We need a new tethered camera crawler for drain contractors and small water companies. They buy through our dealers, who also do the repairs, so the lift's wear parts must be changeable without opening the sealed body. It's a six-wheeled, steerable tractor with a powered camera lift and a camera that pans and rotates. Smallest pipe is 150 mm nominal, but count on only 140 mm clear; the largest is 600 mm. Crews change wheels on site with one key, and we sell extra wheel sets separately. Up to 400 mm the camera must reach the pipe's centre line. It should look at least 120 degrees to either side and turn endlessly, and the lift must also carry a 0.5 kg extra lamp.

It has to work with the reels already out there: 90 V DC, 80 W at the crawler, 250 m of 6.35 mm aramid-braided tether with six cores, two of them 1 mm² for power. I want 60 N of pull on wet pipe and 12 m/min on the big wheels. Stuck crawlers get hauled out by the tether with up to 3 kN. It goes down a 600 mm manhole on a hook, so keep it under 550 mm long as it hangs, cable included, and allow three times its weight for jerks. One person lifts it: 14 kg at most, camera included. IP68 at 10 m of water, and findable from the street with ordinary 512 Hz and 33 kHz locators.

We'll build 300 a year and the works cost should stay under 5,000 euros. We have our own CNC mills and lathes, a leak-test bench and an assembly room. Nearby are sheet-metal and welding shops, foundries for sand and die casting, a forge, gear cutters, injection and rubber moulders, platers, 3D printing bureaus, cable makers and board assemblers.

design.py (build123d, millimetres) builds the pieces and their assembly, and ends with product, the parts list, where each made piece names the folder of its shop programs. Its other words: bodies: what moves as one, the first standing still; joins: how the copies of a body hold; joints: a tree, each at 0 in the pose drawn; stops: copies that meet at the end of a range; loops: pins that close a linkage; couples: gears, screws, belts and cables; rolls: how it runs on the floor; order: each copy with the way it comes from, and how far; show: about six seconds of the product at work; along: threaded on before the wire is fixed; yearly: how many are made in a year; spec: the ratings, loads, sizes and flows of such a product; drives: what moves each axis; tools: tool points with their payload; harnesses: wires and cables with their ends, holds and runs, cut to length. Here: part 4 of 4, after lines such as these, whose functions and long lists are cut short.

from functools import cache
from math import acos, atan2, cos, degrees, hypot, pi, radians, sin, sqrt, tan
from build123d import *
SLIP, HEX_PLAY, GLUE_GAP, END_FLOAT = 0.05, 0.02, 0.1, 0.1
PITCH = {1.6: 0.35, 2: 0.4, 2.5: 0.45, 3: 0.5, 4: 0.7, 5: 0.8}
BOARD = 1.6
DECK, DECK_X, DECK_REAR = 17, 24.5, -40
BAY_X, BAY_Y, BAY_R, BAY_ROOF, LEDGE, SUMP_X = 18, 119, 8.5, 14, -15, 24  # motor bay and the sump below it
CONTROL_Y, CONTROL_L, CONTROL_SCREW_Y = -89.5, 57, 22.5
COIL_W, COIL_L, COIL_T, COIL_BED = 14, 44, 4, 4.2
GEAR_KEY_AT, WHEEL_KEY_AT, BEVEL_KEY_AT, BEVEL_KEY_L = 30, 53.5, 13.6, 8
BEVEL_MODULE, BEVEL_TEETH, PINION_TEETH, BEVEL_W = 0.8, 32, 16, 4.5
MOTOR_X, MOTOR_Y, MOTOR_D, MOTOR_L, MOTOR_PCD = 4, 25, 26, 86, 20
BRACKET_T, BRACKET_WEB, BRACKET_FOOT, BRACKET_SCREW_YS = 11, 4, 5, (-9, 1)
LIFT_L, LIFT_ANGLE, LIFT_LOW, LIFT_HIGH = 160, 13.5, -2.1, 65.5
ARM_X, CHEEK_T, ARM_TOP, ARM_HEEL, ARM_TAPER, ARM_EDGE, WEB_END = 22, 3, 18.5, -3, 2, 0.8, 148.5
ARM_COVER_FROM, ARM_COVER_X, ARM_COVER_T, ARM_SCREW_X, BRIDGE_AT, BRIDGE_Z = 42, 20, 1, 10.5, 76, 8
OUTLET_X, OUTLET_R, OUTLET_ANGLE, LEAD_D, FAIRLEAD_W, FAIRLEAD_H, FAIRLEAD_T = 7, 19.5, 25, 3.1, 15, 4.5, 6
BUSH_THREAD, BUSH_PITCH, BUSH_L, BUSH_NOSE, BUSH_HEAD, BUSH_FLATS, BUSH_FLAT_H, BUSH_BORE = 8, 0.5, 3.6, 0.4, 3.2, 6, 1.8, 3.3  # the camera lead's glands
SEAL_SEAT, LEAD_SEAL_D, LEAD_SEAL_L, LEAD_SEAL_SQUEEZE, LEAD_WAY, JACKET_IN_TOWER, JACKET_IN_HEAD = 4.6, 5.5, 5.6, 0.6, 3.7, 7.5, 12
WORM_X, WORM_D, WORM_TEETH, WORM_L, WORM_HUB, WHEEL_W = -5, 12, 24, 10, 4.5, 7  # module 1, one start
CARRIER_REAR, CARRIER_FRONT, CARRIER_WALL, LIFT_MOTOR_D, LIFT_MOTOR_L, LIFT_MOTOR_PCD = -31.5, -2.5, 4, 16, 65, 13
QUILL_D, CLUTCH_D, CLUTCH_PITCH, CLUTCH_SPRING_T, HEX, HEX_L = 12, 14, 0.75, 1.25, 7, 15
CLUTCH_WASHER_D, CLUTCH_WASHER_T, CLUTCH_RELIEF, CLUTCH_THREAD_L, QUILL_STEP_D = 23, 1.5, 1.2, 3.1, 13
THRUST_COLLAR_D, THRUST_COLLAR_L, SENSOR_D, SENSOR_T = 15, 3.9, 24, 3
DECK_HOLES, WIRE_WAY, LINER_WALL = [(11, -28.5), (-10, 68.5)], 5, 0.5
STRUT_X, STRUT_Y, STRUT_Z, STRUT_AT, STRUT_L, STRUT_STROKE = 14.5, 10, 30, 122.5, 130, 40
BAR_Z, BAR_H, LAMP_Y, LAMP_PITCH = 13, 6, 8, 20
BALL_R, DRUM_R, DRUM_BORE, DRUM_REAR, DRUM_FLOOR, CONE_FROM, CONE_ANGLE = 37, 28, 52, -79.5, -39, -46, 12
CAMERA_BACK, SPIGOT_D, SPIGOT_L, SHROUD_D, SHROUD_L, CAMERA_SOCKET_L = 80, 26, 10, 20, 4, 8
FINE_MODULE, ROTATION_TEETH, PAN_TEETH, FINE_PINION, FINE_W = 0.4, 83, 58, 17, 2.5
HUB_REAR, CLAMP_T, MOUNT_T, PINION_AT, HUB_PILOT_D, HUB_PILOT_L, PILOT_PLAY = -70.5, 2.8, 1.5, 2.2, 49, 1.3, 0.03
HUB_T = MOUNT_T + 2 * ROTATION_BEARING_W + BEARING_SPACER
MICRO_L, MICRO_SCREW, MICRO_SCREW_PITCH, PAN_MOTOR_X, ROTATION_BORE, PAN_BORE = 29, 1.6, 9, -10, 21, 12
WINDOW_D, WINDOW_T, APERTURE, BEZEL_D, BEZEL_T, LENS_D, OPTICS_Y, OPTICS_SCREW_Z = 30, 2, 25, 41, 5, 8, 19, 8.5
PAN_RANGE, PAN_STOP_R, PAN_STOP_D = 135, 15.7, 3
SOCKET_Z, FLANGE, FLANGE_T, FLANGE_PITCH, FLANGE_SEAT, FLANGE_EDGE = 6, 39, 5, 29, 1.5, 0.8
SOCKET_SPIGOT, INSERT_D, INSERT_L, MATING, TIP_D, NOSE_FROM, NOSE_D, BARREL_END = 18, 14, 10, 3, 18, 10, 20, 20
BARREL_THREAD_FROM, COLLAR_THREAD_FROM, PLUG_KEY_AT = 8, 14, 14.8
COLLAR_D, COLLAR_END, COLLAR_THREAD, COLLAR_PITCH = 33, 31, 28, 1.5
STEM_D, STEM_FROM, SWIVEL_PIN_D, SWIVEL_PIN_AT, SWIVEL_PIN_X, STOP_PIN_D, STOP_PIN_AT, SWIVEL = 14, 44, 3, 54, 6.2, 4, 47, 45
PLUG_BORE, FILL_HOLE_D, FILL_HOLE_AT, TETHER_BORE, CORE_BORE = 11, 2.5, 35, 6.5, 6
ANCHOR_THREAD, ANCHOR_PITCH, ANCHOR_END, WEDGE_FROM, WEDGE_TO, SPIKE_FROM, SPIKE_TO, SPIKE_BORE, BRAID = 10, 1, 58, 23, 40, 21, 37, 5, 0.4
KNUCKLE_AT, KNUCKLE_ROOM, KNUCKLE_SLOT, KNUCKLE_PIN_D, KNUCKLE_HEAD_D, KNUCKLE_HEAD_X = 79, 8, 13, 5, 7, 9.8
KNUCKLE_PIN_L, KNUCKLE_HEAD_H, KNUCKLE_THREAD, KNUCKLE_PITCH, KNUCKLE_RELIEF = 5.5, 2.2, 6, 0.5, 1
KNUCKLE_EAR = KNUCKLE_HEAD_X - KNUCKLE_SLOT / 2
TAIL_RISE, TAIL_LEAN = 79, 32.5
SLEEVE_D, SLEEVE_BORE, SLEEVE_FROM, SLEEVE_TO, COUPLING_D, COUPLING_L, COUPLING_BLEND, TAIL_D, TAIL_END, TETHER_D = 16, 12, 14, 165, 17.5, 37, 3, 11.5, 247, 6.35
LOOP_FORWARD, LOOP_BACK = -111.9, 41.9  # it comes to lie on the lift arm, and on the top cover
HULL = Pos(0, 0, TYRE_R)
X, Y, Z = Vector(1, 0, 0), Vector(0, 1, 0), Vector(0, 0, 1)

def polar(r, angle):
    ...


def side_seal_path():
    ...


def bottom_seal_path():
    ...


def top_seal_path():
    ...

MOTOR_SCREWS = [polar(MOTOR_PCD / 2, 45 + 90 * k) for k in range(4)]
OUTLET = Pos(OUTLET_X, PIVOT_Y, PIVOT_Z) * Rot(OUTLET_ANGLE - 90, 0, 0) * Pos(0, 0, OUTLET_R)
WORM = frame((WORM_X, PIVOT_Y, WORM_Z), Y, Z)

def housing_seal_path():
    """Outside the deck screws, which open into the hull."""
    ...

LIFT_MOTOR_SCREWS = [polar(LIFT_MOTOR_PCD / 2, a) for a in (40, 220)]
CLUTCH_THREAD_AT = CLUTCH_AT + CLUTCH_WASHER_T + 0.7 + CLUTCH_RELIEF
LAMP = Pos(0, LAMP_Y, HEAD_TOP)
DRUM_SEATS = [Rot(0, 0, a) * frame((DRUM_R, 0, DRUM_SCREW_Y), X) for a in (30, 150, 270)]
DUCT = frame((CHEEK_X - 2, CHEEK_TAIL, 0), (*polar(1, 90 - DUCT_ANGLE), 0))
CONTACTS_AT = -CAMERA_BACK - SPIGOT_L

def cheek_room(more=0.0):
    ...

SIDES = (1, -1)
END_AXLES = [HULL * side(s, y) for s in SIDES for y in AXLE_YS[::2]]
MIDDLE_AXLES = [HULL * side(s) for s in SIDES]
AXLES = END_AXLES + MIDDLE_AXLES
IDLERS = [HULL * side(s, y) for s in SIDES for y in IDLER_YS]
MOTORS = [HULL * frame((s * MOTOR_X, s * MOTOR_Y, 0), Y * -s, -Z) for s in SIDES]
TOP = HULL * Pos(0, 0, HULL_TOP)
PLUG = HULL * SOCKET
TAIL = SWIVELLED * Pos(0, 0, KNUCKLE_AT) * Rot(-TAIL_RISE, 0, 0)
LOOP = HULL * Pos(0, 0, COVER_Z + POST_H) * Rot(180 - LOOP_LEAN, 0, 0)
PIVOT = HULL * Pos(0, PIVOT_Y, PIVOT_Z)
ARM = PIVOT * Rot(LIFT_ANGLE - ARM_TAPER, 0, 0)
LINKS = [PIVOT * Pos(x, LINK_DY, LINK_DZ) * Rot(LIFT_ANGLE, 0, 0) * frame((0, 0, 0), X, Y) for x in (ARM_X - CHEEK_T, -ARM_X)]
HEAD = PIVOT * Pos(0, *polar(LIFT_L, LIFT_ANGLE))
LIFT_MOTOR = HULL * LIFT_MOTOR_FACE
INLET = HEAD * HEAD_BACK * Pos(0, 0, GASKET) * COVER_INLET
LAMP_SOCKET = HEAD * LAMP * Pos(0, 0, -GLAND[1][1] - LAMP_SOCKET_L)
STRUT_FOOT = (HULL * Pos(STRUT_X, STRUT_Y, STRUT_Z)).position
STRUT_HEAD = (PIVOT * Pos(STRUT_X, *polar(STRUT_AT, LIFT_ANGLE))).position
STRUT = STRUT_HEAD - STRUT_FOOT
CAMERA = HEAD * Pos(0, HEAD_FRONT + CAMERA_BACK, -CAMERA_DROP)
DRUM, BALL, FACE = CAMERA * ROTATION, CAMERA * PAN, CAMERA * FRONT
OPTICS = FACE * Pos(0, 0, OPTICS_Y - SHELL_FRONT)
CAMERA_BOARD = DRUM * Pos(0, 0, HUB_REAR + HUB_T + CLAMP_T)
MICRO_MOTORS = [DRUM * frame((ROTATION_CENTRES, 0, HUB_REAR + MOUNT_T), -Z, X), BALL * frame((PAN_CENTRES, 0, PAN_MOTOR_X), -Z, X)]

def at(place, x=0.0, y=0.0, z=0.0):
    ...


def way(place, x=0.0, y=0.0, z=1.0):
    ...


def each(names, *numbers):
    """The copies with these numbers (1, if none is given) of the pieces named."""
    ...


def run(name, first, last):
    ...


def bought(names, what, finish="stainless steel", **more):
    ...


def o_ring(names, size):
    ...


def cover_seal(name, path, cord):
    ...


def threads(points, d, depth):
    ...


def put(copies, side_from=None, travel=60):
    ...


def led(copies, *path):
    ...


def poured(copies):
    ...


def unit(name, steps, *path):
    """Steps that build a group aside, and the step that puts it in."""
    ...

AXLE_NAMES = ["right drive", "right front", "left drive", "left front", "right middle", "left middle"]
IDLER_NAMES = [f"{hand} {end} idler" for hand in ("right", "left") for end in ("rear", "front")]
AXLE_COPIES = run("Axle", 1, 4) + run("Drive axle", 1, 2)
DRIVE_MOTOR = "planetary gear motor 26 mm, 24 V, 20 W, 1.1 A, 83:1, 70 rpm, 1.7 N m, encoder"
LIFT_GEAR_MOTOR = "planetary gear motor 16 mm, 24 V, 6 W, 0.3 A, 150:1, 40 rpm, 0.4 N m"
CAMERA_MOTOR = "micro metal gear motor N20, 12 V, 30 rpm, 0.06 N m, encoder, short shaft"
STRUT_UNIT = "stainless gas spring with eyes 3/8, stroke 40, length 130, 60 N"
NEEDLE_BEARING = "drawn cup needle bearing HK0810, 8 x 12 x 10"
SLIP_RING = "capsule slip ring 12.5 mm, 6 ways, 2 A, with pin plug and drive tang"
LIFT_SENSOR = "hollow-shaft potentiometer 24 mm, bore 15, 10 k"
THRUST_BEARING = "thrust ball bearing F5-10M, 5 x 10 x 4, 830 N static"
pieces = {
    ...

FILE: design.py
    **bought("Pan stop pin", "ISO2338 3x8"),
    **bought("Deck dowel", "ISO2338 2x6"),
    **bought("Bracket dowel", "ISO2338 2x8"),
    **bought("Gear key", "parallel key DIN6885 A 3 x 3 x 6", material="stainless steel 316"),
    **bought("Wheel key", "parallel key DIN6885 A 3 x 3 x 10", material="stainless steel 316"),
    **bought("Plug key, Spigot key", "parallel key DIN6885 A 3 x 3 x 8", material="stainless steel 316"),
    **bought("Bevel key", "parallel key DIN6885 B 3 x 3 x 8", "steel", material="steel C45"),
    **bought("Wheel seat washer", "support washer DIN 988 10 x 16 x 1.2, hard stainless", material="stainless spring steel 301"),
    **bought("Bevel clip", "DIN6799 7"),
    **bought("Strut clip", "DIN6799 4"),
    **bought("Spindle circlip", "spiral circlip without lugs, to replace DIN 471 17 x 1, groove 16.2 x 1.1, wall 1.65", material="spring steel", flexible=True),  # it touches the thin bearing's inner ring only
    **bought("Clutch spring", "disc spring 23 x 14.2 x 1.25, free height 1.82, 2230 N as fitted", material="spring steel"),  # made to order
    **bought("Rotation clutch ring", "tolerance ring 19 x 21 x 2.5, slips at 0.7 N m", material="stainless spring steel 301", grams=0.3),
    **bought("Pan clutch ring", "tolerance ring 10 x 12 x 2.5, slips at 0.5 N m", material="stainless spring steel 301", grams=0.15),
    **bought("Axle bearing inner, Axle bearing outer", "BEARING 6901"),  # stainless, 2RS: their lips back up the axle seals, and shut the gear cases off from the motor bay
    **bought("Rotation bearing inner, Rotation bearing outer", "BEARING 6803"),
    **bought("Pan bearing inner, Pan bearing outer", "ball bearing MR128 8 x 12 x 3.5", material="stainless steel 420"),
    **bought("Pinion bearing cup", NEEDLE_BEARING, "bright steel", material="case-hardened sheet steel", grams=1.65),
    **bought("Pinion bearing needles", NEEDLE_BEARING, "bright steel", material="bearing steel 100Cr6", grams=1.35),
    **bought("Worm thrust bearing, Worm thrust race", THRUST_BEARING, "bright steel", material="bearing steel 100Cr6"),
    **bought("Plug potting, Jacket potting", "two-part polyurethane potting resin, Shore 90 A", "black rubber", material="polyurethane rubber"),
    **bought("Braid potting", "rigid two-part epoxy socketing resin", "#b89a3c plastic", material="epoxy resin"),
    **bought("Axle seal", "rotary shaft seal 12 x 22 x 5, type AS, nbr, 2 bar", "black rubber", material="rubber NBR", grams=3),
    **o_ring("Valve seal", "6x1.5"), **o_ring("Lift shaft seal", "9.5x1.5"), **o_ring("Swivel seal", "11.5x1.5"),
    **o_ring("Socket seal, Plug seal", "15.5x1.5"), **o_ring("Spigot seal", "17.5x1.5"), **o_ring("Rotation seal", "18.5x1.5"),
    **o_ring("Pan seal, Trunnion seal, Lamp seal", "10x1"), **o_ring("Window seal", "27x1"), **o_ring("Lid seal", "44x1"), **o_ring("Drum seal", "50x1"),
    **cover_seal("Side cover seal", side_seal_path(), 1.5), **cover_seal("Bottom cover seal", bottom_seal_path(), 1.5),
    **cover_seal("Top cover seal", top_seal_path(), 1.5), **cover_seal("Lift housing seal", housing_seal_path(), 1), **cover_seal("Cheek seal", cheek_room(1.6), 1),
    **bought("Bevel wheel", "bevel gear, module 0.8, 32 teeth, hardened, bore 10 with keyway", "steel", material="case-hardening steel 16MnCr5"),
    **bought("Bevel pinion", "bevel gear, module 0.8, 16 teeth, hardened, D-bore 5, hub ground to 8 h6", "steel", material="case-hardening steel 16MnCr5"),  # finished to order
    **bought("Worm", "worm, module 1, one start, hardened and ground, bore 5", "steel", material="case-hardening steel 16MnCr5",
             threads=[{"male": False, "d": 3, "pitch": PITCH[3], "from": [4.5, 0, (WORM_L + WORM_HUB) / 2], "to": [2.5, 0, (WORM_L + WORM_HUB) / 2]}]),
    **bought("Worm wheel", "throated worm wheel, module 1, 24 teeth, CuSn12Ni2, bore 14, sold in a matched set with the worm", "bronze", material="phosphor bronze"),
    **bought("Drive motor", DRIVE_MOTOR, "steel", material="steel", grams=235, threads=threads(MOTOR_SCREWS, 2.5, 5)),
    **bought("Drive motor shaft", DRIVE_MOTOR, "steel", material="steel", grams=3),
    **bought("Lift motor", LIFT_GEAR_MOTOR, "steel", material="steel", grams=68, threads=threads(LIFT_MOTOR_SCREWS, 1.6, 5)),
    **bought("Lift motor shaft", LIFT_GEAR_MOTOR, "steel", material="steel", grams=0.7),
    **bought("Camera motor", CAMERA_MOTOR, "zinc steel", material="steel", grams=11, threads=threads([(0, s * MICRO_SCREW_PITCH / 2) for s in SIDES], MICRO_SCREW, 3)),
    **bought("Camera motor shaft", CAMERA_MOTOR, "steel", material="steel", grams=0.4),
    **bought("Gas strut tube", STRUT_UNIT, material="stainless steel 316", grams=18), **bought("Gas strut rod", STRUT_UNIT, material="stainless steel 316", grams=4),
    **bought("Lift sensor", LIFT_SENSOR, "black plastic", material="PA6", grams=1.5), **bought("Lift sensor rotor", LIFT_SENSOR, "white plastic", material="PA6", grams=0.2),
    **bought("Slip ring", SLIP_RING, "black plastic", material="PC", grams=6), **bought("Slip ring rotor", SLIP_RING, "black plastic", material="PC", grams=1.5),
    **bought("Camera socket", "six-way contact insert 12.5 mm, sockets, 2 A", "black plastic", material="PBT-GF30", grams=2),
    **bought("Lamp socket", "four-way contact insert 8 mm, concentric gold pads, 1 A", "black plastic", material="PBT-GF30", grams=0.6),
    **bought("Pin insert", "six-way contact insert 14 mm, pins, 5 A 150 V", "black plastic", material="PBT-GF30", grams=3),
    **bought("Plug insert", "six-way contact insert 14 mm, sockets, 5 A 150 V", "black plastic", material="PBT-GF30", grams=3),
    **bought("Image module", "colour camera module 470 TV lines, 75 degree F2.5 lens with its own autofocus from 20 mm to infinity, 12 V 0.8 W", "black plastic", material="PC", grams=5,
             threads=threads([(0, s * OPTICS_SCREW_Z) for s in SIDES], 2, 5.5)),
    **bought("Window", "sapphire window 30 x 2", "clear", material="glass", grams=5.6),
    **bought("Thermal pad", "insulating silicone gap pad 5 x 50, 3 W/m K, 1.2 thick and squeezed to 1, adhesive on one side", "#8a93a8 rubber", material="silicone", grams=0.8),
    **bought("Locator coil", "sonde coil on a flat ferrite bar 14 x 4 x 44, 1 mH, 0.2 A, 512 Hz to 33 kHz", "copper", material="copper", grams=12),
    **bought("Fill valve", "fill valve M5 with tyre core, sealing washer and cap", material="stainless steel 303", grams=3,
             threads=[{"male": True, "d": 5, "pitch": PITCH[5], "from": [0, 0, 0], "to": [0, 0, -4.5]}]),
    **bought("Loop rope", "stainless wire rope 7 x 19, 4 mm, coated to 5.5 mm", "#ddd2c4 plastic", material="stainless steel 316", grams=14),
}
for piece, male, size, lead, start, end in (
        ("Lift shaft", True, CLUTCH_D, CLUTCH_PITCH, (0, 0, CLUTCH_THREAD_AT + CLUTCH_THREAD_L), (0, 0, CLUTCH_THREAD_AT)), ("Clutch nut", False, CLUTCH_D, CLUTCH_PITCH, (0, 0, 0), (0, 0, 3)),
        ("Socket", True, COLLAR_THREAD, COLLAR_PITCH, (0, 0, BARREL_END), (0, 0, BARREL_THREAD_FROM)), ("Collar", False, COLLAR_THREAD, COLLAR_PITCH, (0, 0, COLLAR_THREAD_FROM), (0, 0, BARREL_END)),
        ("Knuckle tail", True, ANCHOR_THREAD, ANCHOR_PITCH, (0, 0, SPIKE_FROM), (0, 0, SLEEVE_FROM + 1.6)), ("Anchor barrel", False, ANCHOR_THREAD, ANCHOR_PITCH, (0, 0, SLEEVE_FROM), (0, 0, SPIKE_FROM + 0.4)),
        ("Knuckle pin", True, KNUCKLE_THREAD, KNUCKLE_PITCH, (0, 0, -KNUCKLE_EAR), (0, 0, -KNUCKLE_RELIEF)),
        *[("Knuckle fork", False, KNUCKLE_THREAD, KNUCKLE_PITCH, (s * KNUCKLE_HEAD_X, 0, KNUCKLE_AT), (s * KNUCKLE_SLOT / 2, 0, KNUCKLE_AT)) for s in SIDES],
        ("Cable bush", True, BUSH_THREAD, BUSH_PITCH, (0, 0, -BUSH_L), (0, 0, BUSH_HEAD - BUSH_FLAT_H))):
    pieces[piece].setdefault("threads", []).append({"male": male, "d": size, "pitch": lead, "from": start, "to": end})

bodies = {
    "hull": ["Hull-1"],
    **{name: [AXLE_COPIES[n - 1], *each("Axle gear, Gear key, Wheel seat washer, Wheel key, Wheel cap, Wheel lock washer, Wheel bolt", n), *each("Axle bearing inner", n, n + 6),
              *(each("Large rim, Large tyre, Guard ring", n) if n < 5 else each("Small rim, Small tyre, Bevel wheel, Bevel key, Bevel clip", n - 4) + each("Bevel key", n - 2))] for n, name in enumerate(AXLE_NAMES, 1)},
    **{name: each("Idler gear, Idler bush", n) for n, name in enumerate(IDLER_NAMES, 1)},
    **{name: each("Drive motor shaft, Bevel pinion, Pinion bearing needles", n) for n, name in enumerate(("right motor", "left motor"), 1)},
    "worm": each("Lift motor shaft, Worm shaft, Worm, Worm set screw") + each("Worm thrust bearing", 1, 2),
    # worm and clutch run in polyglycol gear grease (friction 0.1): with the worm's thrust on balls, the rated 3.8 N m takes 0.39 N m from the motor, journals and seals included.
    "arm": each("Lift arm, Arm cover, Cable clamp, Hexagon pin, Lift shaft, Worm wheel, Clutch washer, Clutch spring, Clutch nut, Thrust collar, Lift sensor rotor, Strut stud, Strut screw")
    + each("Arm cover screw, Pin cap, Pin cap screw, Lift shaft seal", 1, 2) + each("Pivot bush", 5, 6),
    "right link": ["Guide link-1", *each("Pivot bush", 1, 2)],
    "left link": ["Guide link-2", *each("Pivot bush", 3, 4)],
    "strut rod": ["Gas strut rod-1"],
    "strut tube": ["Gas strut tube-1"],
    "head": each("Head block, Head gasket, Head cover, Wear bar, Lamp blank, Lamp socket, Lamp seal, Camera socket, Camera lock screw")
    + each("Spindle, Spigot key, Spigot seal, Rotation seal, Rotation clutch ring, Rotation gear, Gear retainer, Inner spacer, Spindle circlip, Slip ring")
    + each("Lamp blank screw, Pivot pin, Head pin, Rotation bearing inner", 1, 2) + run("Head screw", 1, 7) + run("Pivot screw", 1, 4) + each("Cable bush, Lead seal", 2),
    "fork": each("Fork, Drum cap, Drum seal, Rotation hub, Outer spacer, Clamp ring, Camera board, Slip ring rotor, Camera motor, Pan hub, Pan clutch ring, Pan gear, Pan stop pin, Trunnion liner, Duct grommet") + run("Trunnion screw", 1, 4)
    + each("Hub screw, Drum screw", 1, 2, 3) + each("Rotation bearing outer, Camera motor screw, Trunnion, Trunnion seal, Pan seal, Pan bearing inner, Cheek cap, Cheek seal", 1, 2) + run("Cheek screw", 1, 6),
    "camera": each("Camera housing, Camera lid, Lid seal, Camera chassis, Image module, LED board, Lens hood, Window seal, Window, Bezel") + each("Pan bearing outer, Chassis screw, Optics screw", 1, 2)
    + run("Lid screw", 1, 3) + run("Bezel screw", 1, 4) + each("Camera motor screw", 3, 4) + each("Camera motor, Fill valve", 2),
    "rotation pinion": each("Camera motor shaft, Camera pinion", 1),
    "pan pinion": each("Camera motor shaft, Camera pinion", 2),
    "swivel": each("Knuckle fork, Swivel seal") + each("Knuckle pin", 1, 2),
    "tail": each("Knuckle tail, Anchor barrel, Anchor spike, Braid potting, Jacket potting, Cable sleeve, Sleeve coupling, Tail sleeve"),
    "loop": ["Loop rope-1", *each("Loop ferrule", 1, 2)],  # the rope gives under the lowering hook
}

joins = [
    *[[f"Axle gear-{n}", copy, "press"] for n, copy in enumerate(AXLE_COPIES, 1)],
    *[[f"Axle seal-{n}", f"Side cover-{k}", "press"] for n, k in enumerate((1, 1, 2, 2, 1, 2), 1)],
    *[join for n in range(1, 5) for join in ([f"Idler pin-{n}", "Hull-1", "press"], [*each("Idler bush, Idler gear", n), "press"],
                                             [*each("Large tyre, Large rim", n), "overmould"], [*each("Guard ring, Large rim", n), "press"],
                                             [f"Deck dowel-{n}", "Hull-1", "press"], [f"Bracket dowel-{n}", f"Motor bracket-{(n + 1) // 2}", "press"])],
    *[join for n in (1, 2) for join in ([*each("Small tyre, Small rim", n), "overmould"], [f"Lift bearing-{n}", "Lift housing-1", "press"],
                                        [*each("Camera pinion, Camera motor shaft", n), "glue"], [f"Loop ferrule-{n}", "Loop rope-1", "crimp"],
                                        [f"Swivel pin-{n}", "Plug body-1", "press"], [f"Swivel stop pin-{n}", "Plug body-1", "press"],
                                        [*each("Pinion bearing cup, Motor bracket", n), "press"], [*each("Bevel pinion, Drive motor shaft", n), "glue"],
                                        [f"Deck liner-{n}", "Hull-1", "glue"], [f"Link stud-{n}", "Lift housing-1", "press"])],
    *[[f"Pivot bush-{n}", copy, "press"] for n, copy in enumerate(each("Guide link", 1, 1, 2, 2) + each("Lift arm", 1, 1), 1)],
    ["Worm bush-2", "Worm plate-1", "press"],
    *[[*each(pair), "press"] for pair in ("Worm bush, Worm carrier", "Strut pin, Lift housing", "Pan stop pin, Fork", "Plug key, Plug body", "Spigot key, Spindle")],
    # the gears slip on their tolerance rings when the camera is knocked
    *[[*each(pair), "press"] for pair in ("Pan clutch ring, Pan hub", "Pan gear, Pan clutch ring", "Rotation clutch ring, Spindle", "Rotation gear, Rotation clutch ring")],
    # rubber that is stretched over its seat or barbs
    *[[*each(pair), "press"] for pair in ("Plug boot, Plug body", "Cable sleeve, Anchor barrel", "Cable sleeve, Sleeve coupling")],
    *[[*each(pair), "glue"] for pair in ("Lift sensor, Lift bearing", "Lift sensor rotor, Thrust collar", "Thrust collar, Lift shaft", "Locator coil, Top cover", "Thermal pad, Hull", "Slip ring, Spindle",
                                         "Camera socket, Head block", "Pin insert, Socket", "Plug insert, Plug body", "Trunnion liner, Trunnion", "Duct grommet, Fork", "Plug potting, Plug body",
                                         "Lamp socket, Head block", "Braid potting, Anchor barrel", "Braid potting, Anchor spike", "Jacket potting, Anchor barrel", "Tail sleeve, Sleeve coupling")],
]


def hinge(name, on, moves, place, axis, **more):
    return {"name": name, "type": "hinge", "on": on, "moves": moves, "at": at(place), "axis": list(axis), **more}


joints = [
    *[hinge(name, "hull", name, place * Pos(0, 0, GEAR_KEY_AT), -X) for name, place in zip(AXLE_NAMES + IDLER_NAMES, AXLES + IDLERS)],
    *[hinge(name, "hull", name, place, Y) for name, place in zip(("right motor", "left motor"), MOTORS)],
    hinge("lift", "hull", "arm", PIVOT, X, range=[LIFT_LOW - LIFT_ANGLE, LIFT_HIGH - LIFT_ANGLE]),  # each stop comes nearly 3 mm before the end of the strut's stroke
    hinge("worm", "hull", "worm", HULL * WORM, Y),
    hinge("head pivot", "arm", "head", HEAD, X),
    *[hinge(name, "hull", name, place, X) for name, place in zip(("right link", "left link"), LINKS)],
    hinge("strut foot", "hull", "strut rod", Pos(STRUT_FOOT), X),
    {"name": "strut", "type": "slide", "on": "strut rod", "moves": "strut tube", "at": list(STRUT_FOOT + STRUT / 2), "axis": list(STRUT.normalized()),
     "range": [STRUT_L - STRUT_STROKE - STRUT.length, STRUT_L - STRUT.length]},
    hinge("rotation", "head", "fork", DRUM * Pos(0, 0, HUB_REAR + HUB_T / 2), Y),
    hinge("rotation pinion", "fork", "rotation pinion", MICRO_MOTORS[0], Y),
    hinge("pan", "fork", "camera", CAMERA, X, range=[-PAN_RANGE, PAN_RANGE]),
    hinge("pan pinion", "camera", "pan pinion", MICRO_MOTORS[1], X),
    hinge("swivel", "hull", "swivel", PLUG * Pos(0, 0, SWIVEL_PIN_AT), -Y, range=[-SWIVEL - TAIL_LEAN, SWIVEL - TAIL_LEAN],
          holds_by=each("Swivel seal, Plug body")),
    hinge("knuckle", "swivel", "tail", TAIL, way(TAIL, -1, 0, 0), range=[-TAIL_RISE, 90 - TAIL_RISE], holds_by="posed"),
    hinge("loop", "hull", "loop", LOOP, X, range=[LOOP_FORWARD, LOOP_BACK], holds_by=each("Loop washer, Loop ferrule")),
]

AXLE_GEARS, IDLER_GEARS = list(zip(AXLE_NAMES, run("Axle gear", 1, 6))), list(zip(IDLER_NAMES, run("Idler gear", 1, 4)))
TRAINS = [[AXLE_GEARS[2 * k], IDLER_GEARS[2 * k], AXLE_GEARS[4 + k], IDLER_GEARS[2 * k + 1], AXLE_GEARS[2 * k + 1]] for k in (0, 1)]

couples = [
    *[{"follows": follower, "drive": driver, "ratio": -1, "between": [gear, mate]} for train in TRAINS for (driver, mate), (follower, gear) in zip(train, train[1:])],
    *[{"follows": f"{hand} motor", "drive": f"{hand} middle", "ratio": BEVEL_TEETH / PINION_TEETH, "between": each("Bevel pinion, Bevel wheel", n)} for n, hand in enumerate(("right", "left"), 1)],
    {"follows": "worm", "drive": "lift", "ratio": -WORM_TEETH, "between": each("Worm, Worm wheel")},
    {"follows": "rotation pinion", "drive": "rotation", "ratio": ROTATION_TEETH / FINE_PINION, "between": ["Camera pinion-1", "Rotation gear-1"]},
    {"follows": "pan pinion", "drive": "pan", "ratio": PAN_TEETH / FINE_PINION, "between": ["Camera pinion-2", "Pan gear-1"]},
]


def gear_case_steps(k, out):
    axles, idlers, steps = (2 * k - 1, 2 * k, 4 + k), (2 * k - 1, 2 * k), []
    keyed = Y * out.X
    for n in axles:
        steps += unit(AXLE_NAMES[n - 1] + " axle", [put([AXLE_COPIES[n - 1]]), put(each("Gear key", n), keyed), put(each("Axle gear", n), out), put(each("Axle bearing inner, Axle bearing outer", n), -out),
                                                    *([put(each("Bevel key", k), keyed), put(each("Bevel key", k + 2), -keyed)] if n > 4 else [])], out * 60)
    steps += [led(each("Bevel wheel", k), out * -13.5, Z * -60), put(each("Bevel clip", k), -Z), put(each("Idler pin", *idlers), out)]
    for n in idlers:
        steps += unit(IDLER_NAMES[n - 1], [put(each("Idler gear", n)), put(each("Idler bush", n), out)], out * 60)
    return steps + [
        *unit(f"side cover {k}", [put(each("Side cover", k)), *[put(each("Axle bearing inner, Axle bearing outer", n + 6), -out) for n in axles], put(each("Side cover seal", k), -out)], out * 60),
        put(run("Side cover screw", 12 * k - 11, 12 * k), out), put(each("Axle seal", *axles), out), put(each("Wheel seat washer", *axles), out), led(each("Wheel key", *axles), keyed * 5, out * 30)]


def drive_motor_steps(k, back):
    return [*unit(f"drive motor {k}", [put(each("Motor bracket", k)), put(each("Pinion bearing cup, Pinion bearing needles", k), -back), put(each("Drive motor, Drive motor shaft", k), back),
                                       put(run("Drive motor screw", 4 * k - 3, 4 * k), -back), put(each("Bevel pinion", k), -back)], back * 5, Z * -60),
            put(each("Bracket dowel", 2 * k - 1, 2 * k), -Z), put(run("Bracket screw", 4 * k - 3, 4 * k), -Z)]


def both_sides(names, right=1, left=2):
    return [put(each(name, n), X * s) for name in names.split(", ") for n, s in zip((right, left), SIDES)]


ARM_UP, TAIL_WAY, LOOP_WAY = Vector(way(ARM)), Vector(way(TAIL)), Vector(way(LOOP, 0, 1, 0))
worm_steps = [
    put("Worm carrier"), put("Worm bush", -Y), put("Lift motor, Lift motor shaft", Y), put(each("Lift motor screw", 1, 2), -Y), put("Worm shaft", -Y),
    put("Worm thrust bearing, Worm thrust race", -Y), put("Worm", -Y), put("Worm set screw", Z), put(each("Worm thrust bearing, Worm thrust race", 2), -Y),
    *unit("worm plate", [put("Worm plate"), put(["Worm bush-2"], Y)], Y * -30), put(each("Worm plate screw", 1, 2), -Y)]
lift_steps = [
    put("Lift housing"), put("Lift housing seal", -Z),
    *[led(each("Link stud", n), X * -12 * s, Z * -30) for n, s in enumerate(SIDES, 1)], put("Strut pin", X), put(["Lift bearing-2"], -X), put("Lead seal", way(OUTLET)), put("Cable bush", way(OUTLET)),
    *unit("clutch", [put("Lift shaft"), *[put(name, X) for name in ("Worm wheel", "Clutch washer", "Clutch spring", "Clutch nut", "Thrust collar", "Lift sensor, Lift sensor rotor")], *both_sides("Lift shaft seal")], X * 60),
    put("Lift bearing", X), *unit("arm", [put("Lift arm"), *both_sides("Pivot bush", 5, 6)], ARM_UP * 80), put("Hexagon pin", X), *both_sides("Pin cap, Pin cap screw"),
    *unit("head block", [put("Camera socket"), put("Head block", -Y), put("Lamp socket", Z), put("Head gasket", -Y), put("Head cover", -Y), put(["Lead seal-2"], way(INLET)), put(["Cable bush-2"], way(INLET)),
                         put("Wear bar", -Y), put(run("Head screw", 1, 7), -Y), put("Lamp seal", Z), put("Lamp blank", Z), put(each("Lamp blank screw", 1, 2), Z)], Y * 60),
    *both_sides("Pivot pin, Pivot screw"),
    led("Cable clamp", ARM_UP * -0.5, Vector(way(ARM, 0, 18, 0)), ARM_UP * 60), put("Arm cover", ARM_UP), put(each("Arm cover screw", 1, 2), ARM_UP)]
# strut and links, which wear, go on and come off with the lift on the hull
linkage_steps = [
    {**led("Gas strut rod, Gas strut tube", X * 5.5, Y * 200), "turn": {"at": list(STRUT_FOOT), "axis": list(X), "angle": -25}}, led("Strut clip", Z * 8, Y * 40),
    led("Strut stud", X * -6, Z * -20, X * 60), put("Strut screw", X),
    *[step for n, s in enumerate(SIDES, 1) for step in unit(f"link {n}", [put(each("Guide link", n)), put(each("Pivot bush", 2 * n - 1, 2 * n), X)], X * s * (DECK_X - ARM_X - SLIP), Y * 200)],
    put(each("Link keeper", 1, 2), Z), put(each("Keeper screw", 1, 2), Z), *both_sides("Head pin"), *both_sides("Pivot screw", 3, 4)]
ball_steps = [
    put("Camera housing"), put(["Fill valve-2"], -Z), put(each("Pan bearing inner, Pan bearing outer", 2), -X), *unit("pan gear", [put("Pan hub"), put("Pan clutch ring", -X), put("Pan gear", -X)], X * 60),
    *unit("chassis", [put("Camera chassis"), led("Image module", Y * -6, X * 40), put(each("Camera motor, Camera motor shaft", 2), X), put(each("Camera motor screw", 3, 4), -X), put(["Camera pinion-2"], -X)], X * 60),
    put(each("Chassis screw", 1, 2), X), put("LED board", Y), put(each("Optics screw", 1, 2), Y), put("Lens hood", Y),
    put("Window seal", Y), put("Window", Y), put("Bezel", Y), put(run("Bezel screw", 1, 4), Y),
    *unit("lid", [put("Camera lid"), put("Pan bearing inner, Pan bearing outer", X), put("Lid seal", -X)], X * 40), put(run("Lid screw", 1, 3), X)]
drum_steps = [
    put("Spindle"), put("Spigot key", Z), put("Rotation seal", Y), put("Spigot seal", -Y), put("Drum cap", Y), put("Drum seal", Y),
    *unit("rotation gear", [put("Rotation gear"), put("Rotation clutch ring", Y)], Y * 40), put("Gear retainer", Y),
    *unit("rotation hub", [put("Rotation hub"), put("Rotation bearing inner, Rotation bearing outer", Y), put("Inner spacer, Outer spacer", Y), put(each("Rotation bearing inner, Rotation bearing outer", 2), Y),
                           put("Camera motor, Camera motor shaft", Y), put(each("Camera motor screw", 1, 2), -Y), put("Camera pinion", -Y)], Y * 40),
    put("Spindle circlip", Y), put("Slip ring, Slip ring rotor", -Y), put("Clamp ring", Y), put("Camera board", Y), put(run("Hub screw", 1, 3), Y)]
camera_steps = [
    put("Fork"), put("Duct grommet", way(DUCT)), *unit("ball", ball_steps, Y * 80),
    *[step for n, s in enumerate(SIDES, 1) for step in unit(f"trunnion {n}", [put(each("Trunnion", n)), put(each("Trunnion seal", n), X * -s), put(each("Pan seal", n), X * -s)], X * s * 40)],
    put(each("Trunnion screw", 1, 2), X), put(each("Trunnion screw", 3, 4), -X), put("Trunnion liner", X), put("Pan stop pin", -X),
    *unit("drum", drum_steps, Y * -60), *[put([f"Drum screw-{n}"], way(DRUM * seat)) for n, seat in enumerate(DRUM_SEATS, 1)],
    *both_sides("Cheek seal, Cheek cap"), put(run("Cheek screw", 1, 3), X), put(run("Cheek screw", 4, 6), -X)]
# The plug is built on the tether, on which the sleeves and their coupling wait: it is threaded through the barrel, wedged and potted,
# its cores are led through the knuckle and soldered to the insert in the open, and only then does the body slide over insert and stem
plug_steps = [
    put("Anchor barrel"), put("Anchor spike", -TAIL_WAY), poured(each("Braid potting")), put("Knuckle tail", -TAIL_WAY), poured(each("Jacket potting")),
    put("Cable sleeve", TAIL_WAY), put("Sleeve coupling", TAIL_WAY), put("Tail sleeve", TAIL_WAY), put("Knuckle fork", Y),
    *[put([f"Knuckle pin-{n}"], way(TAIL, s, 0, 0)) for n, s in enumerate(SIDES, 1)], put("Swivel seal", Y), put("Plug insert", Y),
    *unit("plug body", [put("Plug body"), put("Plug key", -X), put("Plug seal", Y), put("Collar", -Y, 80)], Y * 80),
    put(each("Swivel pin", 1, 2), -Z), put("Swivel stop pin", Z), put(["Swivel stop pin-2"], -Z), poured(each("Plug potting")), put("Plug boot", Y, 70)]
wheel_steps = [
    *[step for n, place in enumerate(MIDDLE_AXLES, 1) for step in unit(f"small wheel {n}", [put(each("Small rim", n)), put(each("Small tyre", n), way(place))], way(place, z=60))],
    *[put(each(name, n), way(AXLES[n - 1])) for n in (5, 6) for name in ("Wheel cap", "Wheel lock washer", "Wheel bolt")],
    *[step for n, place in enumerate(END_AXLES, 1)
      for step in unit(f"large wheel {n}", [put(each("Large rim", n)), put(each("Large tyre", n), way(place)), put(each("Guard ring", n), way(place, z=-1))], way(place, z=80))],
    *[put(each(name, n), way(AXLES[n - 1])) for n in range(1, 5) for name in ("Wheel cap", "Wheel lock washer", "Wheel bolt")]]

order = [
    put("Hull"), put(each("Deck liner", 1, 2), Z), put(run("Deck dowel", 1, 4), Z), *unit("worm drive", worm_steps, Z * 60), put(each("Deck screw", 1, 2), -Z),
    *gear_case_steps(1, X), *gear_case_steps(2, -X),
    *unit("lift", lift_steps, Z * 60), put(run("Deck screw", 3, 8), -Z), *linkage_steps,
    *drive_motor_steps(1, Y), *drive_motor_steps(2, -Y),
    *unit("rear plate", [put("Rear plate"), put("Valve seal", Y), put("Fill valve", -Y)], Y * -30),
    *unit("socket", [put("Pin insert"), put("Socket", Y), put("Socket seal", Y)], Y * -40), put(run("Flange screw", 1, 4), -Y),
    put("Thermal pad", -Z), put("Drive board", -Z), put(run("Board screw", 5, 8), -Z), put("Control board", Z), put(run("Board screw", 1, 4), Z),
    *unit("bottom cover", [put("Bottom cover"), put("Bottom cover seal", Z)], Z * -40), put(run("Bottom cover screw", 1, 12), -Z),
    *unit("top cover", [put("Top cover"), put("Top cover seal", -Z), put("Locator coil", -Z)], Z * 60), put(run("Top cover screw", 1, 6), Z),
    put(each("Top rail", 1, 2), Z, 100), put(run("Rail screw", 1, 6), Z, 100), put("Lift guard", Z), put(each("Guard screw", 1, 2), Z),
    put(each("Loop post", 1, 2), Z), put(run("Loop post screw", 1, 4), Z), *unit("loop", [put("Loop rope"), put(each("Loop ferrule", 1, 2), -LOOP_WAY)], LOOP_WAY * 100),
    *both_sides("Loop washer"), *both_sides("Pivot pin", 3, 4), *both_sides("Loop screw"),
    *unit("camera", camera_steps, Y * 40), put("Camera lock screw", -Z), *wheel_steps,
    *unit("plug", plug_steps, Y * -40),
]

# Rails    90 V, 1 A        by the tether, from an isolated, insulation-monitored supply in the reel, whose stop button cuts it, and with it every drive.
#                           250 m are 8.75 ohm and could pass 231 W: the rated 80 W leave 81 V, and the 135 W of all bridges at their limits would leave 74 V at 1.8 A.
#                           So the control board measures voltage and current where the tether comes in, and the controller throttles the motors to keep the crawler within 80 W.
#                           A slow 2 A fuse and a suppressor that clamps at 146 V are on the control board; all behind them bears 150 V
#          24 V, 4 A        converter on the drive board, which limits at 6 A and cuts out under 55 V; the rated loads draw 3.1 A, all peaks together 5.1 A.
#                           When the crawler is towed, the controller brakes the motors from 39 V on, and a suppressor takes the peaks
#          12 V, 0.9 A      converter on the control board, from the 24 V, fused at 1.25 A: 0.6 A for the camera and 0.3 A for the auxiliary lamp
#          3.3 V, 0.1 A     a converter on each of the control, drive and camera boards
# Drives   right and left   a DRV8871 each on the drive board, limited to 1.9 A; their encoders go to its timers, by the motors' own leads
#          lift             a third DRV8871, 0.7 A, by the lift motor lead; the lift sensor goes to an analogue input there. The worm holds: no brake
#          rotation, pan    DRV8848 on the camera board, encoders to its timers; by the rotation motor lead and the head harness
#          locating coil    a DRV8871 on the control board swings 0.2 A each way through it, from 512 Hz to 33 kHz
# Sensors  inclination on the control board. Hull and camera are each filled to 1 bar through their own valve, and each has a pressure and temperature sensor;
#          the head block breathes with the hull between the camera lead's cores. The pan finds its zero at a stop, the rotation by the camera board's accelerometer
# Signals  video and CAN pass the slip ring and the camera lead, and go up the tether on twisted pairs; the bus, which also dims the auxiliary lamp,
#          is terminated on the control board and in the reel
SOCKETS = {  # the nets of each plug, from pin 1 on
    "tether": "+90V_IN GND CANH CANL VIDEO_P VIDEO_N",
    "bus": "+90V GND CANH CANL +24V",
    "camera": "+12V GND CANH CANL VIDEO GND",
    "coil": "COIL_A COIL_B",
    "right": "RIGHT_M1 RIGHT_M2 +3V3 GND RIGHT_A RIGHT_B",
    "left": "LEFT_M1 LEFT_M2 +3V3 GND LEFT_A LEFT_B",
    "lift": "LIFT_M1 LIFT_M2",
    "lift sensor": "+3V3 LIFT_POS GND",
    "rotation": "ROT_M1 ROT_M2 +3V3 GND ROT_A ROT_B",
    "head": "PAN_M1 PAN_M2 +3V3 GND PAN_A PAN_B +12V_IMAGE VIDEO GND LED_A LED_K",
    "lamp": "LED_A LED_K",
}
COLOURS = "red black blue green yellow white orange violet grey pink brown".split()


def wires(socket, a, b, size, amps, first=1, last=None):
    """Pin to pin; the first two wires carry the load."""
    nets = list(enumerate(SOCKETS[socket].split(), 1))[first - 1:last]
    return [[net, f"{a}.{n}", f"{b}.{n - first + 1}", f"{size} PTFE {COLOURS[n - 1]}", amps if n < first + 2 else 0.02] for n, net in nets]


def cores(socket, size, amps):
    return [[net, str(n), str(n), COLOURS[n - 1] + (f" {size}" if n < 3 else ""), amps if n < 3 else 0.02] for n, net in enumerate(SOCKETS[socket].split(), 1)]


def stripped(socket, a, b, power, signal, amps):
    """A cable's cores beyond its jacket."""
    return wires(socket, a, b, power, amps)[:2] + wires(socket, a, b, signal, amps)[2:]


def strip(body, place, z):
    return {"by": "strip", "body": body, "at": at(place, z=z), "along": way(place)}


def plug(board, reference, **more):
    return {"board": f"{board} board-1", "ref": reference, **more}


def fixed_end(copy, by, place, point, out, **more):
    return {"on": copy, "by": by, "at": at(place, *point), "out": way(place, *out), **more}


def solder_cups(copy, place, z, out, **more):
    cups = [(0, 0), *[polar(3.5, 60 * k) for k in range(-2, 3)]]
    return fixed_end(copy, "solder", place, (0, 0, z), (0, 0, out), pins={str(n): at(place, *cup, z) for n, cup in enumerate(cups, 1)}, **more)


def held(copy, place, point, along):
    return {"by": copy, "at": at(place, *point), "along": way(place, *along)}


def glued(copy, place, point, along):
    return {**held("glue", place, point, along), "on": copy}


def via(place, *points):
    return [at(place, *point) for point in points]


def under_brackets(x, z):
    return {name: glued(f"Motor bracket-{n}", HULL, (x, s * MOTOR_Y, z), (0, 1, 0)) for name, n, s in (("front", 1, 1), ("rear", 2, -1))}


SERVICE_LOOP = [(*polar(15, a), DRUM_FLOOR - 2) for a in (70, 130, 190, 240)]  # lets the head harness reach 40 mm out of the drum, to be plugged in
harnesses = [
    # the cores are sodium-etched at their ends, so that the resins bond, and cross the knuckle in a polyurethane sleeve that is potted in the spike and in the plug
    {"name": "Tether", "after": "Anchor barrel-1",
     "ends": {"reel": {"by": "open", "body": "tail", "at": at(TAIL, 8, 59, 422), "out": way(TAIL, -0.1, -0.3, -1)},
              "strip": strip("tail", TAIL, WEDGE_TO), "insert": solder_cups("Plug insert-1", PLUG, MATING + INSERT_L, 1, after="Plug insert-1")},
     "holds": {name: {**held(copy, place, (0, 0, z), (0, 0, 1)), "after": copy} for name, copy, place, z in (
         ("sleeve", "Tail sleeve-1", TAIL, TAIL_END - 10), ("coupling", "Sleeve coupling-1", TAIL, SLEEVE_TO), ("anchor", "Jacket potting-1", TAIL, WEDGE_TO + 10),
         ("spike", "Braid potting-1", TAIL, WEDGE_FROM), ("potting", "Plug potting-1", PLUG, FILL_HOLE_AT))},
     "runs": [["reel", 196, at(TAIL, 3, 31, 351), "sleeve", TAIL_END - 10 - SLEEVE_TO, "coupling", SLEEVE_TO - WEDGE_TO - 10, "anchor", 10, "strip"], ["strip", WEDGE_TO - WEDGE_FROM, "spike"],
              {"via": ["spike", 67.5, *via(PLUG, (0, 0, KNUCKLE_AT - KNUCKLE_ROOM), (0, 0, STEM_FROM)), "potting"], "cover": "sleeve"}, ["potting", FILL_HOLE_AT - MATING - INSERT_L, "insert"]],
     "cables": [{"kind": "6x0.25 orange PUR tether, aramid braid, twisted pairs", "d": TETHER_D, "from": "reel", "to": "strip", "cores": cores("tether", "1 mm2", 1)}],
     "wires": stripped("tether", "strip", "insert", "1 mm2", "0.25 mm2", 1)},
    {"name": "Inlet lead", "after": "Pin insert-1",
     "ends": {"insert": solder_cups("Pin insert-1", PLUG, MATING - INSERT_L, -1), "board": plug("Control", "J1", after="Control board-1", fitted_in_place=True)},
     "runs": [["insert", 31, *via(HULL, (0, -121, SOCKET_Z), (0, -115, 12), (0, -112, 19.5)), "board"]],
     "wires": wires("tether", "insert", "board", "AWG26", 1)},
    {"name": "Bus lead", "after": "Control board-1",
     "ends": {"control": plug("Control", "J2", fitted_in_place=True), "drive": plug("Drive", "J1")},
     "runs": [{"via": ["control", 70, *via(HULL, (12, -64, 16), (13, -58, 6), (13, -44, -3), (12, -33, -12)), "drive"], "cover": "twisted"}],
     "wires": [*wires("bus", "control", "drive", "AWG26", 1, last=4), ["+24V", "control.5", "drive.5", "AWG26 PTFE yellow", 0.6]]},
    {"name": "Right motor lead", "after": "Drive board-1",
     "ends": {"motor": fixed_end("Drive motor-1", "lead", MOTORS[0], (MOTOR_D / 2 - 2, 0, 4 - MOTOR_L), (1, 0, 0)), "board": plug("Drive", "J2", keyed="by the lead's length")},
     "holds": under_brackets(-8, LEDGE - BRACKET_FOOT - 1.5),
     "runs": [["motor", 95, *via(HULL, (2, 98, -21), (-6, 50, -22)), "front", 51, "rear", 16, "board"]],
     "wires": wires("right", "board", "motor", "AWG26", 1.1)},
    {"name": "Left motor lead", "after": "Drive board-1",
     "ends": {"motor": fixed_end("Drive motor-2", "lead", MOTORS[1], (0, 2 - MOTOR_D / 2, 4 - MOTOR_L), (0, -1, 0)), "board": plug("Drive", "J3", keyed="by the lead's length")},
     "runs": [["motor", 32, *via(HULL, (13, -109, -5), (11, -112, -15)), "board"]],
     "wires": wires("left", "board", "motor", "AWG26", 1.1)},
    {"name": "Lift motor lead", "after": "@worm drive",
     "ends": {"motor": fixed_end("Lift motor-1", "lead", LIFT_MOTOR, (0, 0, -LIFT_MOTOR_L), (0, 0, -1)), "board": plug("Drive", "J4", after="Drive board-1", fitted_in_place=True)},
     "holds": {name: {**hold, "after": "Drive board-1"} for name, hold in under_brackets(-15, LEDGE - BRACKET_FOOT - 1.3).items()},
     "runs": [{"via": ["motor", 80, *via(HULL, (*DECK_HOLES[1], DECK), (-13, 64, 2), (-15, 42, -20)), "front", 51, "rear", 40, *via(HULL, (-18, -42, -26), (-18, -52, -28.5)), "board"],
               "cover": "sleeve"}],
     "wires": wires("lift", "board", "motor", "AWG28", 0.3)},
    {"name": "Lift sensor lead", "after": "@lift",
     "ends": {"sensor": fixed_end("Lift sensor-1", "lead", PIVOT * Rot(-15, 0, 0), (12, 0, -SENSOR_D / 2), (0, 0, -1)), "board": plug("Drive", "J5", after="Drive board-1", fitted_in_place=True)},
     "runs": [["sensor", 89, *via(HULL, (12, -27.5, 19), (12.3, -28, 13), (16, -33, 4), (16.5, -35, -14), (17, -39, -25), (18, -51, -28.5)), "board"]],
     "wires": wires("lift sensor", "board", "sensor", "AWG30", 0.02)},
    # it is changed from the top cover and the head cover: the old one draws the new one in through the slackened glands
    {"name": "Camera lead", "after": "@lift",
     "ends": {"board": plug("Control", "J3", after="Control board-1", fitted_in_place=True), "tower": strip("hull", HULL * OUTLET, -JACKET_IN_TOWER), "head": strip("head", INLET, -JACKET_IN_HEAD),
              "socket": solder_cups("Camera socket-1", DRUM, CONTACTS_AT - CAMERA_SOCKET_L, -1, after="Camera socket-1"),
              "lamp": fixed_end("Lamp socket-1", "solder", LAMP_SOCKET, (0, 0, 0), (0, 0, -1), after="Lamp socket-1", pins={str(n): at(LAMP_SOCKET, *polar(1.4, 90 * n)) for n in range(1, 5)})},
     "holds": {"outlet": held("Lead seal-1", HULL * OUTLET, (0, 0, -1), (0, 0, 1)), "inlet": held("Lead seal-2", INLET, (0, 0, -1), (0, 0, 1))},
     "runs": [["board", 108, *via(HULL, (1, -65, 29.5), (6.5, -64, 24), (7, -63, 14), (8, -55, 11), (9, -36, 10.5), (10, -29, 15.5), (10.5, -25, 23), (10.5, -13, 29), (7.5, -10, 39)), "tower"],
              ["tower", JACKET_IN_TOWER - 1, "outlet", 143, *via(ARM, (0, BRIDGE_AT, BRIDGE_Z - FAIRLEAD_H / 2)), "inlet", JACKET_IN_HEAD - 1, "head"],
              ["head", 63, *via(HEAD, (-1, 7, -7), (-4, 5, -1.5), (-6, -3, -5), (-5, -3.5, -20), (-5, -3.5, -27)), "socket"], ["socket", 63, *via(HEAD, (5.5, -3.5, -27), (5.5, -3.5, -20), (5, 0, -7), (0, LAMP_Y, 0)), "lamp"]],
     "cables": [{"kind": "6x0.05 black PUR robot cable, twisted pairs", "d": LEAD_D, "from": "tower", "to": "head", "cores": cores("camera", "AWG28", 0.9)}],
     "wires": [*stripped("camera", "board", "tower", "AWG28", "AWG30", 0.9), *stripped("camera", "head", "socket", "AWG28", "AWG30", 0.9), *stripped("camera", "socket", "lamp", "AWG28", "AWG30", 0.3)[:4]]},
    {"name": "Coil lead", "after": "Control board-1",
     "ends": {"coil": fixed_end("Locator coil-1", "lead", TOP, (-COIL_W / 4, CONTROL_Y, COIL_BED - COIL_T), (0, 0, -1)), "board": plug("Control", "J4")},
     "runs": [{"via": ["coil", 85, *via(HULL, (-9, -96, 33), (-14, -108, 32), (-20, -98, 32), (-15, -72, 32)), "board"], "cover": "twisted"}],
     "wires": wires("coil", "board", "coil", "AWG28", 0.2)},
    {"name": "Slip ring lead", "after": "Camera board-1",
     "ends": {"rotor": fixed_end("Slip ring rotor-1", "lead", CAMERA_BOARD, (0, 0, BOARD), (0, 0, 1)), "board": plug("Camera", "J1")},
     "runs": [["rotor", 21, *via(CAMERA_BOARD, (-5.5, 0, 12.3)), "board"]],
     "wires": wires("camera", "board", "rotor", "AWG28", 0.6)},
    {"name": "Rotation motor lead", "after": "Camera board-1",
     "ends": {"motor": fixed_end("Camera motor-1", "lead", MICRO_MOTORS[0], (-5, 0, 1.5 - MICRO_L), (-1, 0, 0)), "board": plug("Camera", "J2")},
     "runs": [["motor", 10, "board"]],
     "wires": wires("rotation", "board", "motor", "AWG30", 0.1)},
    {"name": "Head harness", "after": "LED board-1",
     "ends": {"board": plug("Camera", "J3", fitted_in_place=True), "motor": fixed_end("Camera motor-2", "solder", MICRO_MOTORS[1], (0, 6, 2 - MICRO_L), (0, 1, 0)),
              "module": fixed_end("Image module-1", "solder", OPTICS, (0, -6, -11), (0, 0, -1)), "lamp": plug("LED", "J1", out=list(-Y))},
     "holds": {"duct": {**held("Duct grommet-1", CAMERA * DUCT, (0, 0, -7.5), (0, 0, 1)), "after": "Trunnion liner-1"},
               "tie": {"tie": "Camera motor-2", "at": at(MICRO_MOTORS[1], -6.4, 0, -12), "along": list(X)}},
     "runs": [["board", 86, *via(DRUM, *SERVICE_LOOP), "duct", 69, *via(CAMERA, (27.7, -22, 0), (30, -7, 0), (26, 0, 0), (12, -1, 0)), "tie"],
              ["tie", 48, *via(CAMERA, (-4, -8, 4), (-4, -13, 7.5), (2, -18, 9), (12, -17, 12)), "motor"], ["tie", 22, *via(CAMERA, (-4, -3, 3)), "module"],
              ["tie", 50, *via(CAMERA, (-4, -6, -6), (4, 0, -11), (10, 8, -7)), "lamp"]],
     "wires": [*wires("head", "board", "motor", "AWG32", 0.1, 1, 6), *wires("head", "board", "module", "AWG32", 0.05, 7, 9), *wires("head", "board", "lamp", "AWG32", 0.25, 10)]},
]

product = {
    "name": "Pipe inspection crawler",
    "yearly": 300,
    "pieces": pieces,
    "bodies": bodies,
    "joins": joins,
    "joints": joints,
    "couples": couples,
    "loops": [*[{"between": [name, "head"], "at": at(place, LIFT_L), "axis": list(X)} for name, place in zip(("right link", "left link"), LINKS)],
              {"between": ["strut tube", "arm"], "at": list(STRUT_HEAD), "axis": list(X)}],
    "stops": [{"joint": "lift", "at": LIFT_HIGH - LIFT_ANGLE, "between": each("Lift arm, Lift housing")}, {"joint": "lift", "at": LIFT_LOW - LIFT_ANGLE, "between": each("Cable clamp, Lift housing")},
              *[{"joint": "swivel", "at": s * SWIVEL - TAIL_LEAN, "between": each("Knuckle fork, Swivel stop pin")} for s in SIDES],
              *[{"joint": "knuckle", "at": end - TAIL_RISE, "between": each("Knuckle tail, Knuckle fork")} for end in (0, 90)],
              *[{"joint": "pan", "at": s * PAN_RANGE, "between": each("Camera housing, Pan stop pin")} for s in SIDES],
              {"joint": "loop", "at": LOOP_FORWARD, "between": each("Loop rope, Lift arm")}, {"joint": "loop", "at": LOOP_BACK, "between": each("Loop rope, Top cover")}],
    "rolls": {"along": list(Y), "wheels": [[name, f"Large tyre-{n}"] for n, name in enumerate(AXLE_NAMES[:4], 1)]},
    "drives": [
        # each motor turns the middle axle of its side, which is geared one to one with the rear axle named here
        {"joint": "right drive", "by": each("Drive motor, Drive motor shaft", 1), "rated": 3, "peak": 5.2, "speed": 210},
        {"joint": "left drive", "by": each("Drive motor, Drive motor shaft", 2), "rated": 3, "peak": 5.2, "speed": 210},
        {"joint": "lift", "by": each("Lift motor, Lift motor shaft"), "rated": 3.8, "peak": 4.1, "speed": 10},  # the worm locks itself; the clutch sets the peak
        {"joint": "rotation", "by": each("Camera motor, Camera motor shaft", 1), "rated": 0.28, "peak": 0.7, "speed": 37},
        {"joint": "pan", "by": each("Camera motor, Camera motor shaft", 2), "rated": 0.19, "peak": 0.5, "speed": 53},
    ],
    "tools": [{"on": "Head block-1", "at": at(HEAD * LAMP), "payload_kg": 0.5}],  # the auxiliary lamp
    "harnesses": harnesses,
    "order": order,
    "show": [
        {"light": True, "move": {"roll": 250, "knuckle": -45, "swivel": -TAIL_LEAN}, "seconds": 1.5},
        {"move": {"lift": 50}, "seconds": 1.5},
        {"move": {"pan": PAN_RANGE}, "seconds": 0.8},
        {"move": {"pan": 90, "rotation": 360}, "seconds": 1.7},
        {"move": {"pan": 0, "lift": -15, "roll": 440}, "seconds": 1.5},
    ],
    "spec": {"grams": 11980, "volts": 90, "watts": 80, "ip": 68},
}
